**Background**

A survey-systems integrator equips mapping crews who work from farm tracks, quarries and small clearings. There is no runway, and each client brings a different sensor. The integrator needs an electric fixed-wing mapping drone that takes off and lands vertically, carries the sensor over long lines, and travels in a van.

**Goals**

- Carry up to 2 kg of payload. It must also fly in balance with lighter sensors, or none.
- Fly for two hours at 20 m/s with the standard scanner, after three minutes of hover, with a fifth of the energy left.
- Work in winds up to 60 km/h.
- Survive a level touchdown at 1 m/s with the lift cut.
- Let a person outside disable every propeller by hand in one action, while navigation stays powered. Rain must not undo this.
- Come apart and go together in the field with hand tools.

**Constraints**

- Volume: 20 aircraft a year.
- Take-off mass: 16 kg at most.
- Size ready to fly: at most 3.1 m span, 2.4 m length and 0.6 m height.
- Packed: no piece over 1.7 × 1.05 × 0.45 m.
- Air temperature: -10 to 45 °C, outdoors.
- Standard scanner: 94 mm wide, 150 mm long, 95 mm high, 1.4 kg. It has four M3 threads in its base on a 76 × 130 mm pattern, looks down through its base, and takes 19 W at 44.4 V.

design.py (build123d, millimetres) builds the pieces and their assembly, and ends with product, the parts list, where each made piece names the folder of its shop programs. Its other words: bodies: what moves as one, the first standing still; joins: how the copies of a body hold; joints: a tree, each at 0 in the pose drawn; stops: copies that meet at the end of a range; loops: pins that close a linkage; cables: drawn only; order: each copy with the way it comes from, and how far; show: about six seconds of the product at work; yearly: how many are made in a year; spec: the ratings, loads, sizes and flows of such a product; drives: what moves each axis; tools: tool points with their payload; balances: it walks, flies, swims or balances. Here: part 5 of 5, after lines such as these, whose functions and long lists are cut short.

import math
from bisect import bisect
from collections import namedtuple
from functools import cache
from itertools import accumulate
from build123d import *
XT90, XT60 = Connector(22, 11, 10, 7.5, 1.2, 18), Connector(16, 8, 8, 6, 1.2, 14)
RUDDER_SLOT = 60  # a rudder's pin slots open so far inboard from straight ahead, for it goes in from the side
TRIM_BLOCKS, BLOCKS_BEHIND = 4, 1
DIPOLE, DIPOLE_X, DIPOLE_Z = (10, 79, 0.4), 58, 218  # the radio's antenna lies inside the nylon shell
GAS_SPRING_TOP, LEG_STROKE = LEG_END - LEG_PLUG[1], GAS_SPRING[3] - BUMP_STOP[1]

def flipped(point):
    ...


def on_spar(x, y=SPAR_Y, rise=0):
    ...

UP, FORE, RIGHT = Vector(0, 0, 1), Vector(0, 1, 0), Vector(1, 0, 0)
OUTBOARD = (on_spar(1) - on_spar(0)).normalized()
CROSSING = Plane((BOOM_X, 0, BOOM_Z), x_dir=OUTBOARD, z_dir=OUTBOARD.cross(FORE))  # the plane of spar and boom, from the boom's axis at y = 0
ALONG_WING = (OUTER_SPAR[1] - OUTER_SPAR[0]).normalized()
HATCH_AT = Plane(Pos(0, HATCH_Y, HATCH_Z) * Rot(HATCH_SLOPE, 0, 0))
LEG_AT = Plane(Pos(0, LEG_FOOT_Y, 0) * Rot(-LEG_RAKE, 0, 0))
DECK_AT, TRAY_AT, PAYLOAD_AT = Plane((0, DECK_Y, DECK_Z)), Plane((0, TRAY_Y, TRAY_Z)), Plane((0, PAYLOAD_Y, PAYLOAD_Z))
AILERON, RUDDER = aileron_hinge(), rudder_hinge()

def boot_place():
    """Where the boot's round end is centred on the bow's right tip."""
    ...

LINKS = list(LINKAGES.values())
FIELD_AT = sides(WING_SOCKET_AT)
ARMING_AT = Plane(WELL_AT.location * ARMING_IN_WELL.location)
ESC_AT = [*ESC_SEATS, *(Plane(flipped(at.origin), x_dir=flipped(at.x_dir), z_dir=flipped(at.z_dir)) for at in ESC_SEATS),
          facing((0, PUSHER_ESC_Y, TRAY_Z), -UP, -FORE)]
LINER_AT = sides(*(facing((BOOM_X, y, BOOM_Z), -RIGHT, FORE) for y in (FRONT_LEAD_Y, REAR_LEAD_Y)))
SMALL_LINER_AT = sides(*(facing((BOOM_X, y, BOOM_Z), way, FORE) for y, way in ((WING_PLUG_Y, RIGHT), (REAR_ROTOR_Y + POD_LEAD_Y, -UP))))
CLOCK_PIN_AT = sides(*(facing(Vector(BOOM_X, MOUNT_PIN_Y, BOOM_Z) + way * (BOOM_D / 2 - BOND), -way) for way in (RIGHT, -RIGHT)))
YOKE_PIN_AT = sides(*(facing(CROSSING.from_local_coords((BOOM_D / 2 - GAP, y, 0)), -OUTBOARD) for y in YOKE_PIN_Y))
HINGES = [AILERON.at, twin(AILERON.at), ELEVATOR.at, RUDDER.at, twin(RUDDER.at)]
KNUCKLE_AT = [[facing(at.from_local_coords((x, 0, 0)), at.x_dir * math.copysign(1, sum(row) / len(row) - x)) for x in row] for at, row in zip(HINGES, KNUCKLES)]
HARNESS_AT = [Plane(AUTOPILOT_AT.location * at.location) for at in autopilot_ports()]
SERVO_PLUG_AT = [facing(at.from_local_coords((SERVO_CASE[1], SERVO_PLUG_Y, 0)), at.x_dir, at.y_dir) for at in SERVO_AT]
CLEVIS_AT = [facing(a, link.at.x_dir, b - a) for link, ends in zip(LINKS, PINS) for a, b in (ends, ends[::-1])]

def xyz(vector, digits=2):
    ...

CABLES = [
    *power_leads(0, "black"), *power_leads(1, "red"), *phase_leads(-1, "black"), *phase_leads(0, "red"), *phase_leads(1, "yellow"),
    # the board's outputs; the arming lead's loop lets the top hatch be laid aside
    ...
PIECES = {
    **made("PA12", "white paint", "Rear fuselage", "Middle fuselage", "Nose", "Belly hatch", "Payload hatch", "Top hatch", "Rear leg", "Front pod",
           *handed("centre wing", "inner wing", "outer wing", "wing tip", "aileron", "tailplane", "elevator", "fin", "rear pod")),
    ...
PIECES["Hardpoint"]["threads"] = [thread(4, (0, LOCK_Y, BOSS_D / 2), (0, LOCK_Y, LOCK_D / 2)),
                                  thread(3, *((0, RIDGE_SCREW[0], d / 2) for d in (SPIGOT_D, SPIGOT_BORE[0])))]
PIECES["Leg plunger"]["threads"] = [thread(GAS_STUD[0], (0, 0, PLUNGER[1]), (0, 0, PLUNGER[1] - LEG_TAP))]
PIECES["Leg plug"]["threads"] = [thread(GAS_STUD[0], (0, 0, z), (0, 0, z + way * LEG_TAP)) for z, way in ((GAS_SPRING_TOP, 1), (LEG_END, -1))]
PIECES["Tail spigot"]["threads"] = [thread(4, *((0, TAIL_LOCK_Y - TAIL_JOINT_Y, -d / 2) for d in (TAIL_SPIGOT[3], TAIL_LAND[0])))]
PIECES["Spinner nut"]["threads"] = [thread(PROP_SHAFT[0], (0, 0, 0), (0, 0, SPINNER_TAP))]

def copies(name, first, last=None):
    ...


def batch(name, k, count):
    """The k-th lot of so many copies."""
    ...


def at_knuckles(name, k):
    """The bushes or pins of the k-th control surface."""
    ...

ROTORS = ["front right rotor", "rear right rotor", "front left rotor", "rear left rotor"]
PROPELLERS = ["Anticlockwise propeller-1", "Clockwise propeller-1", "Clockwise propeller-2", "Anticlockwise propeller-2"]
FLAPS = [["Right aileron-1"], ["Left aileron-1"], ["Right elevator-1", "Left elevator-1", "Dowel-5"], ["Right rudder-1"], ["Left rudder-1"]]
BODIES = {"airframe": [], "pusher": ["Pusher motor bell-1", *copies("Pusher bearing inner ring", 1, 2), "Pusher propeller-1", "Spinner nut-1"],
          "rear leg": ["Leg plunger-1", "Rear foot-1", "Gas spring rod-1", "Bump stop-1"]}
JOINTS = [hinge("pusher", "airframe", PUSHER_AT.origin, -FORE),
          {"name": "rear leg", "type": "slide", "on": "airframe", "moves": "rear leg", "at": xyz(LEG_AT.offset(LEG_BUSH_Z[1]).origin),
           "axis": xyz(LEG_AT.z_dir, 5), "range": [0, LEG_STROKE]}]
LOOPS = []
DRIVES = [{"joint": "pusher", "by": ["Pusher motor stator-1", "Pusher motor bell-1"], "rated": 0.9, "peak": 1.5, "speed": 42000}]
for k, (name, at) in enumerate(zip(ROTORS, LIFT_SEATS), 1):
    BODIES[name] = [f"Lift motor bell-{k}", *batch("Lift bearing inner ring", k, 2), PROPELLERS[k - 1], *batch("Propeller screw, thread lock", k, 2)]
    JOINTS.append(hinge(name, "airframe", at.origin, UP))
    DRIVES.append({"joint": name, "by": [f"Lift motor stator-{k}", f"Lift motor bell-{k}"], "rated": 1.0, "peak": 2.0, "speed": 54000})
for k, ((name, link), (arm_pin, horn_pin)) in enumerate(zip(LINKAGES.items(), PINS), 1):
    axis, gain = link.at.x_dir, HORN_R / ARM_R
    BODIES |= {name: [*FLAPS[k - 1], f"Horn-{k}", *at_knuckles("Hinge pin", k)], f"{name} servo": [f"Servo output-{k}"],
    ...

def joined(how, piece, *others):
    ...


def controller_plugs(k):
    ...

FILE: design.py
def side_joins(k, side):
    """The bonds of one side; the outer wing and the tail stay free to come off."""
    centre, inner, outer, tip, front_boom, boom_name, fin = (
        f"{side} {name}-1" for name in ("centre wing", "inner wing", "outer wing", "wing tip", "front boom", "main boom", "fin"))
    wing_bushes, wing_pins = at_knuckles("Hinge bush", k), at_knuckles("Hinge pin", k)
    tail_bushes, tail_pins = (at_knuckles(name, 3)[3 * k - 3:3 * k] for name in ("Hinge bush", "Hinge pin"))
    bonds = {
        f"Longeron-{k}": ["Rear fuselage-1", "Middle fuselage-1"], f"Bow foot-{k}": ["Landing bow-1"],
        f"Centre spar-{k}": ["Dihedral brace-1", f"Spar bush-{k}"], f"Rear spar-{k}": ["Rear fuselage-1"],
        f"Torque tube-{k}": ["Rear fuselage-1", f"Spar bush-{k}", f"Torque yoke-{k}"],
        centre: ["Rear fuselage-1", "Middle fuselage-1", f"Hardpoint-{k}", front_boom, boom_name],
        f"Hardpoint-{k}": [front_boom, boom_name, *batch("Yoke pin", k, 2)],
        front_boom: [f"Front motor mount-{k}", f"Front pod-{k}", f"Boom liner-{2 * k - 1}"],
        f"Front motor mount-{k}": [f"Front pod-{k}", *batch("Clocking pin", k, 2)],
        boom_name: [f"Boom sleeve-{k}", f"Boom core-{k}", f"Boom liner-{2 * k}", *batch("Small liner", k, 2)],
        f"Boom sleeve-{k}": [*batch("Screw guard", k, 2), f"Tail socket-{k}"], f"Tail spigot-{k}": [f"Tail boom-{k}", f"Tail plug-{k}"],
        f"{side} rear pod-1": [f"Rear motor saddle-{k}"],
        inner: [f"Wing joiner-{k}", f"Lock pin-{k}", f"Incidence pin-{k}", f"Field socket-{k}", f"Dowel-{2 * k - 1}", outer],
        outer: [f"Outer spar-{k}", *batch("Dowel", k, 2), tip, *wing_bushes[:3]], tip: [f"Outer spar-{k}", f"Dowel-{2 * k}", wing_bushes[3]],
        f"{side} aileron-1": wing_pins, f"{side} joint tape-1": [centre, inner],
        f"{side} tailplane-1": ["Tail spar-1", "Tail front spar-1", *tail_bushes], f"{side} elevator-1": ["Dowel-5", *tail_pins],
        fin: [f"Tail boom-{k}", f"{side} tailplane-1", *at_knuckles("Hinge bush", k + 3)], f"{side} rudder-1": at_knuckles("Hinge pin", k + 3),
        "Deck-1": [*batch("Battery pad", k, 3), *batch("Trim block", k, 2)], f"Stop pad-{k}": [f"Battery stop-{k}"]}
    return [*(join for piece, others in bonds.items() for join in joined("glue", piece, *others)), *joined("tie", f"Tail pin band-{k}", boom_name),
            *(join for strap in batch("Battery strap", k, 2) for join in joined("tie", strap, "Deck-1", f"Battery-{k}"))]


# The board's sockets, and the plug in each
BOARD_PLUGS = {**{f"Battery socket-{k}": f"Battery plug-{k}" for k in (1, 2)}, **{f"Motor socket-{k}": f"Supply plug-{k + 5}" for k in range(1, 6)},
               **{f"Six-pole socket-{k}": f"Six-pole plug-{k}" for k in (1, 2)},
               **{f"{name} socket-1": f"{name} plug-1" for name in ("Ten-pole", "Two-pole", "Three-pole")}}
# Nylon moves 3 mm a metre against carbon between -10 and 20 C, so each long carbon tube is bonded at one station only: the longerons and the tail's spars
# at their shells' seam, the outer spars at the wing tip's, the centre wing's and the torque tubes inboard. In its other seats the epoxy is cast round the waxed tube, which slides.
# Glue is epoxy in the airframe, thermal adhesive under the controllers, silicone round the arming well, and peelable tape on pads, seal, trim blocks,
# radio, sensors, antenna and wing joints
# Of the presses, inserts are melted in, nuts are clinched, plugs hold by their sprung contacts and latches, and a clevis has a pin of its own
# Ties are straps and self-fusing tape
JOINS = [
    *side_joins(1, "Right"), *side_joins(2, "Left"),
    *joined("glue", "Middle fuselage-1", "Rear fuselage-1", "Nose-1", "Radio-1", "Rangefinder-1", "Dipole antenna-1"),
    *joined("glue", "Nose-1", "Pitot tube-1", "Airspeed sensor-1", "Ballast stud-1"),
    *joined("glue", "Leg tube-1", "Rear leg-1", *copies("Leg bush", 1, 2)), *joined("press", "Leg plunger-1", "Rear foot-1"),
    *joined("press", "Gas spring rod-1", "Bump stop-1"),
    *joined("glue", "Right tailplane-1", "Left tailplane-1"), *joined("glue", "Right elevator-1", "Left elevator-1"),
    *joined("glue", "Autopilot pad-1", "Avionics tray-1", "Autopilot-1"), *joined("glue", "Motor controller-5", "Avionics tray-1"),
    *joined("glue", "Firewall liner-1", "Firewall-1"), *joined("tie", "Loom tie-1", "Deck-1"),
    *joined("glue", "Hatch seal-1", "Rear fuselage-1"), *joined("glue", "Arming well-1", "Top hatch-1", "Arming socket-1"),
    *joined("solder", "Distribution board-1", *BOARD_PLUGS), *[[plug, socket, "press"] for socket, plug in BOARD_PLUGS.items()],
    *joined("press", "Arming plug-1", "Arming socket-1"), *joined("press", "Autopilot-1", *copies("Harness plug", 1, 3)),
    *joined("press", "Laser scanner-1", "Six-pole plug-3"), *[[f"{name} plug-{k}", f"{name} socket-{k}", "press"] for name in ("Field", "Tail") for k in (1, 2)],
    *[join for k in range(1, 6)
      for join in joined("press", f"Motor controller-{k}", *controller_plugs(k)) + joined("press", f"Servo case-{k}", f"Servo plug-{k}")],
    *[[f"Motor controller-{k}", f"Controller plate-{k}", "glue"] for k in range(1, 5)],
    *[[f"Horn-{k}", flap[0], "glue"] for k, flap in enumerate(FLAPS, 1)],
    *[[f"Clevis pin-{k}", f"Clevis-{k}", "press"] for k in range(1, 11)],
    *joined("press", "Rear fuselage-1", *copies("M3 insert", 1, 3), *copies("M3 insert", 5, 10), *copies("M4 insert", 1, 4)),
    *joined("press", "Middle fuselage-1", "M3 insert-4", *copies("M3 insert", 11, 20), *copies("M4 insert", 5, 8)),
    *joined("press", "Nose-1", *copies("M3 insert", 21, 22)), *joined("press", "Payload tray-1", *copies("Clinch nut", 1, 4)),
]


# ---------------------------------------------------------------- order of assembly
def put(way, travel, *names):
    return {"put": list(names), "from": xyz(way, 5), "travel": travel}


def led_in(name, *moves):
    return {"put": [name], "path": [list(move) for move in moves]}


def group(name, first, *steps):
    return {"group": name, "steps": [{"put": [first] if isinstance(first, str) else first}, *steps]}


def motor_parts(role, k):
    return [f"{role} motor {part}-{k}" for part in ("base", "stator", "bell")] + batch(f"{role} bearing outer ring", k,
                                                                                       2) + batch(f"{role} bearing inner ring", k, 2)


def servo_steps(k):
    """Horn, servo, cover and pushrod of one control surface."""
    link, along_rod = LINKS[k - 1], CLEVIS_AT[2 * k - 2].x_dir
    out = -link.at.z_dir
    return [put(out, 20, f"Horn-{k}"),
            group(f"servo {k}", [f"Servo case-{k}", f"Servo output-{k}"], put(SERVO_PLUG_AT[k - 1].z_dir, 10, f"Servo plug-{k}")),
            put(out, 30, f"@servo {k}"), put(out, 25, *batch("Servo screw", k, 2)),
            put(out, 25, f"Servo cover-{k}"), put(out, 20, *batch("Cover screw", k, 2)),
            group(f"pushrod {k}", f"Pushrod-{k}",
                  *[put(along_rod * way, 10, f"{name}-{n}") for n, way in ((2 * k - 1, -1), (2 * k, 1)) for name in ("Lock nut", "Clevis")]),
            put(out, 20, f"@pushrod {k}"), put(link.at.x_dir, 8, *batch("Clevis pin", k, 2))]


def plug_steps(k):
    supply, throttle, *phases = controller_plugs(k)
    return [put(-ESC_AT[k - 1].x_dir, 12, supply, throttle), put(ESC_AT[k - 1].x_dir, 12, *phases)]


def hinge_steps(k):
    """Bushes and pins go into the knuckles before the control surface is hung on them."""
    return [put(at.z_dir, travel, name) for piece, travel in (("Hinge bush", 10), ("Hinge pin", 16))
            for at, name in zip(KNUCKLE_AT[k - 1], at_knuckles(piece, k))]


def pin_steps(name, places, k):
    return [put(-places[n - 1].z_dir, 40, f"{name}-{n}") for n in (2 * k - 1, 2 * k)]


def field_steps(k):
    return [put(FIELD_AT[k - 1].z_dir, 20, f"Field socket-{k}"), put(FIELD_AT[k - 1].z_dir, 20, f"Field plug-{k}")]


def wing_steps(k, side, turn):
    outboard, along_wing = turn(OUTBOARD), turn(ALONG_WING)
    return [group(f"wing {k}", f"{side} inner wing-1", put(-outboard, 250, f"Wing joiner-{k}"),
                  put(-outboard, 40, f"Lock pin-{k}", f"Incidence pin-{k}"), *field_steps(k),
                  put(along_wing, 220, f"Outer spar-{k}", f"Dowel-{2 * k - 1}"), put(along_wing, 440, f"{side} outer wing-1"),
                  put(along_wing, 30, f"Dowel-{2 * k}"), put(along_wing, 70, f"{side} wing tip-1"),
                  *hinge_steps(k), put(-HINGES[k - 1].y_dir, 60, f"{side} aileron-1"), *servo_steps(k)),
            put(outboard, 200, f"@wing {k}"), put(turn(CROSSING.z_dir), 30, f"Wing lock screw, nylon patch-{k}"), put(UP, 20, f"{side} joint tape-1")]

def centre_steps(k, side, turn):
    """One side's centre wing with its booms and lift drives. The leads follow draw cords through booms and wing, and are hooked round their corner
    from the outboard holes; then they hang out of the bays, and each controller is plugged on before it goes in. The torque tube's
    bonds cure with the yoke on its pins."""
    outboard, front, rear = turn(OUTBOARD), 2 * k - 1, 2 * k
    controllers = [step for n in (front, rear) for step in (
        group(f"controller {n}", f"Controller plate-{n}", put(ESC_AT[n - 1].z_dir, 10, f"Motor controller-{n}"), *plug_steps(n)),
        put(-ESC_AT[n - 1].z_dir, 25, f"@controller {n}"), put(-ESC_AT[n - 1].z_dir, 15, *batch("Plate screw", n, 4)))]
    return [put(outboard, 350, f"{side} centre wing-1"), put(outboard, 70, f"Torque yoke-{k}"), put(outboard, 40, f"Hardpoint-{k}"),
            group(f"front boom {k}", f"{side} front boom-1", put(LINER_AT[front - 1].z_dir, 10, f"Boom liner-{front}"), put(FORE, 40, f"Front motor mount-{k}"),
                  *pin_steps("Clocking pin", CLOCK_PIN_AT, k)),
            put(FORE, 140, f"@front boom {k}"), put(turn(CROSSING.z_dir), 20, f"Ridge screw, thread lock-{k}"), put(UP, 50, f"Front pod-{k}"),
            put(-UP, 45, *motor_parts("Lift", front)), put(UP, 20, *copies("Motor screw, thread lock", 6 * k - 5, 6 * k - 2)),
            group(f"sleeve {k}", f"Boom sleeve-{k}", put(UP, 25, *batch("Screw guard", k, 2))),
            group(f"boom {k}", f"{side} main boom-1", put(-FORE, 440, f"Boom core-{k}"), put(-FORE, 180, f"@sleeve {k}"), put(-FORE, 100, f"Tail socket-{k}"),
                  put(LINER_AT[rear - 1].z_dir, 10, f"Boom liner-{rear}"), *[put(SMALL_LINER_AT[n - 1].z_dir, 10, f"Small liner-{n}") for n in (front, rear)]),
            put(-FORE, 230, f"@boom {k}"), *pin_steps("Yoke pin", YOKE_PIN_AT, k), {"put": [f"Tail pin band-{k}"], "in_place": "wound"},
            group(f"rear pod {k}", f"Rear motor saddle-{k}", put(UP, 45, f"{side} rear pod-1"), put(-UP, 45, *motor_parts("Lift", rear)),
                  put(UP, 20, *copies("Motor screw, thread lock", 6 * k - 1, 6 * k))),
            put(-UP, 30, f"@rear pod {k}"), put(UP, 45, *batch("Boom screw, thread lock", k, 2)), *controllers]


def fin_steps(k, side, turn):
    slant = (RUDDER.at.y_dir * -1).rotate(Axis((0, 0, 0), RUDDER.at.x_dir), -RUDDER_SLOT)
    return [put(turn(RIGHT), 40, f"{side} fin-1"), put(FORE, 90, f"Tail boom-{k}"), put(FORE, 50, f"Tail spigot-{k}"), put(FORE, 20, f"Tail plug-{k}"),
            *hinge_steps(k + 3),
            led_in(f"{side} rudder-1", xyz(turn(slant) * 4.2), xyz(turn(RIGHT) * 20)), *servo_steps(k + 3)]


SIDES = [(1, "Right", Vector), (2, "Left", flipped)]
HATCH_UP, LEG_DOWN = HATCH_AT.z_dir, -LEG_AT.z_dir
ORDER = [
    {"put": ["Rear fuselage-1"]},
    put(HATCH_UP, 20, *copies("M3 insert", 1, 2)), put(UP, 100, *copies("M3 insert", 5, 8)),
    put(-UP, 160, "M3 insert-3", *copies("M3 insert", 9, 10)), put(-FORE, 15, *copies("M4 insert", 1, 4)),
    # the brace is threaded through the right hub, tipped a little
    {**led_in("Dihedral brace-1", xyz(OUTBOARD * 30), (0, 0, -2), xyz(OUTBOARD * 260)), "turn": {"at": xyz(on_spar(0)), "axis": xyz(-FORE), "angle": 2}},
    put(FORE, 200, *copies("Longeron", 1, 2)),
    *[step for k, _, turn in SIDES
      for step in (put(turn(OUTBOARD), 150, f"Centre spar-{k}", f"Rear spar-{k}"),
                   group(f"torque tube {k}", f"Torque tube-{k}", put(-turn(OUTBOARD), 30, f"Spar bush-{k}")), put(turn(OUTBOARD), 380, f"@torque tube {k}"))],
    put(FORE, 400, "Middle fuselage-1"), put(-FORE, 40, *copies("M3 insert", 15, 18)),
    put(-UP, 160, "M3 insert-4", *copies("M3 insert", 11, 14), *copies("M3 insert", 19, 20), *copies("M4 insert", 5, 8)),
    group("nose", "Nose-1", put(FORE, 30, "Pitot tube-1"), put(-UP, 40, *copies("M3 insert", 21, 22)), led_in("Airspeed sensor-1", (0, 0, 40), (0, -250, 0)),
          put(-UP, 80, "Ballast stud-1"), *[led_in(name, (0, 0, 70), (0, -200, 0)) for name in ("Ballast washer-1", "Ballast nut-1")]),
    put(FORE, 40, "@nose"),
    put(UP, 20, "Antenna gasket-1", "Safety switch-1"), put(UP, 30, "Satellite receiver-1"), put(-UP, 200, "Receiver nut-1", "Switch nut-1"),
    *[led_in(name, (0, 0, 35), (0, -200, 0), (0, 0, -100)) for name in ("Rangefinder-1", "Radio-1")],
    led_in("Dipole antenna-1", (0, -20, 0), (-DIPOLE_X, 0, 0), (0, -200, 0), (0, 0, -180)),
    group("tray", "Avionics tray-1", put(-UP, 20, "Motor controller-5"), *plug_steps(5), put(UP, 10, "Autopilot pad-1")), put(UP, 110, "@tray"),
    put(UP, 100, *copies("Tray screw, thread lock", 1, 4)), put(UP, 100, "Autopilot-1"),
    *[led_in(f"Harness plug-{k}", xyz(at.z_dir * 6), (0, 0, 28), (-at.origin.X, 0, 0), (0, 0, 60))
      for k, at in enumerate(HARNESS_AT, 1)],
    group("strut", ["Gas spring tube-1", "Gas spring rod-1"], put(LEG_DOWN, 20, "Bump stop-1"), put(LEG_DOWN, 10, "Leg plunger-1"), put(-LEG_DOWN, 10, "Leg plug-1")),
    group("leg", "Leg tube-1", put(LEG_DOWN, 80, "Leg bush-2"), put(LEG_DOWN, 15, "Leg bush-1"), put(LEG_DOWN, 170, "Rear leg-1"),
          put(-LEG_DOWN, 290, "@strut"), put(RIGHT, 20, "Leg pin-1"), put(LEG_DOWN, 15, "Rear foot-1")),
    put(LEG_DOWN, 80, "@leg"), put(-LEG_DOWN, 40, "Leg screw, nylon patch-1"),
    group("bow", "Landing bow-1", *[put(turn(-boot_place().z_dir - FORE * 0.35), 25, f"Bow foot-{k}") for k, _, turn in SIDES]), put(-UP, 20, "@bow"),
    put(-UP, 20, *copies("Bow screw, thread lock", 1, 4)),
    *[step for side in SIDES for step in centre_steps(*side)],
    group("pusher", "Firewall-1", put(FORE, 10, "Firewall liner-1"), put(-FORE, 20, *motor_parts("Pusher", 1)),
          put(FORE, 20, *copies("Pusher screw, thread lock", 1, 4))), put(-FORE, 20, "@pusher"),
    put(-FORE, 20, *copies("Firewall screw, thread lock", 1, 4)),
    group("board", "Distribution board-1", put(-FORE, 10, *BOARD_PLUGS)), led_in("@board", (0, -30, 0), (0, 0, -180)),
    *[led_in(name, (0, -40, 0), (0, 0, -180)) for name in (*copies("Board screw, thread lock", 1, 4), *list(BOARD_PLUGS.values())[2:])],
    group("deck", "Deck-1", put(-UP, 15, *copies("Battery pad", 1, 6)), {"put": ["Loom tie-1"], "in_place": "wound"}),
    *[led_in(name, (0, 0, -40), (0, 20, 0), (0, 0, -140)) for name in ("@deck", *copies("Battery stop", 1, 2))],
    put(-UP, 160, *copies("Deck screw, thread lock", 1, 4)), put(-UP, 160, *copies("Sunk deck screw, thread lock", 1, 2)),
    *[led_in(name, (0, 0, -40), (0, 20, 0), (0, 0, -140)) for name in (*copies("Stop pad", 1, 2), *copies("Trim block", 1, TRIM_BLOCKS))],
    group("payload", "Payload tray-1", put(UP, 10, *copies("Clinch nut", 1, 4)),
          group("scanner", "Laser scanner-1", put(-UP, 15, *copies("Damper", 1, 4))),
          put(UP, 20, "@scanner"), put(-UP, 20, *copies("Scanner screw, thread lock", 1, 4))),
    group("payload hatch", "Payload hatch-1", put(UP, 20, "@payload"), put(-UP, 40, *copies("Payload screw, nylon patch", 1, 4)),
          put(-FORE, 10, "Six-pole plug-3")),
    put(-UP, 130, "@payload hatch"), put(-UP, 40, *copies("Hatch screw, nylon patch", 5, 8)),
    *[step for side in SIDES for step in wing_steps(*side)],
    group("tail", "Right tailplane-1", put(-RIGHT, 770, "Tail spar-1", "Tail front spar-1"), put(-RIGHT, 400, "Left tailplane-1"),
          *[step for side in SIDES for step in fin_steps(*side)], *hinge_steps(3),
          group("elevator", "Right elevator-1", put(-RIGHT, 20, "Dowel-5"), put(-RIGHT, 20, "Left elevator-1")), put(-FORE, 60, "@elevator"),
          *servo_steps(3)),
    put(-FORE, 90, "@tail"), put(-UP, 20, *copies("Tail lock screw, nylon patch", 1, 2)),
    *[step for k in (1, 2) for step in (put(-UP, 160, f"Battery-{k}"), {"put": batch("Battery strap", k, 2), "in_place": "wound"},
                                        led_in(f"Battery plug-{k}", (0, -15, 0), (0, 0, -60)))],
    led_in("Belly hatch-1", (0, 0, -23), (0, -60, 0), (0, 0, -100)), put(-UP, 30, *copies("Hatch screw, nylon patch", 3, 4)),
    group("hatch", "Top hatch-1", group("well", "Arming well-1", put(HATCH_AT.y_dir, 20, "Arming socket-1")),
          put(-HATCH_UP, 15, "@well"), put(HATCH_UP, 15, *copies("Well screw", 1, 4))),
    put(HATCH_UP, 20, "Hatch seal-1"), put(HATCH_UP, 40, "@hatch"), put(HATCH_UP, 20, *copies("Hatch screw, nylon patch", 1, 2)),
    put(-UP, 15, *PROPELLERS), put(-UP, 20, *copies("Propeller screw, thread lock", 1, 8)), put(-FORE, 35, "Pusher propeller-1"),
    put(-FORE, 20, "Spinner nut-1"), {"put": ["Arming plug-1", "Arming loop-1"], "path": [xyz(ARMING_AT.z_dir * (XT60.nose + 0.5)), xyz(HATCH_UP * 30)]},
]


def flight(lift, push, roll=0, pitch=0, yaw=0):
    return {**{name: 360 * lift * hand for name, hand in zip(ROTORS, (1, -1, -1, 1))}, "pusher": 360 * push,
            "right aileron": roll, "left aileron": -roll, "elevator": pitch, "right rudder": yaw, "left rudder": -yaw}


product = {
    "name": "Fixed-wing VTOL mapping drone",
    "yearly": 20,
    "pieces": PIECES,
    "bodies": BODIES,
    "joins": JOINS,
    "joints": JOINTS,
    "loops": LOOPS,
    "stops": [{"joint": "rear leg", "at": 0, "between": ["Gas spring rod-1", "Gas spring tube-1"]},
              {"joint": "rear leg", "at": LEG_STROKE, "between": ["Bump stop-1", "Gas spring tube-1"]}],
    "drives": DRIVES,
    # the rated payload includes the scanner that is drawn, 1.4 kg
    "tools": [{"on": "Payload tray-1", "at": xyz(PAYLOAD_AT.origin), "payload_kg": 2}],
    "balances": True,
    "cables": CABLES,
    "order": ORDER,
    "show": [{"move": flight(3, 0), "seconds": 1.5, "steady": True}, {"move": flight(6, 3, pitch=20), "seconds": 1.5, "steady": True},
             {"move": flight(6, 5, 20, -25, 25), "seconds": 1, "steady": True}, {"move": flight(6, 7, -20, 25, -25), "seconds": 1, "steady": True},
             {"move": flight(6, 9), "seconds": 1, "steady": True}],
    "spec": {"size": [2740, None, None], "grams": 16000, "volts": 44.4, "watts": 425, "run_hours": 2, "use": "aircraft, outdoor",
             "celsius": [-10, 45]},
}
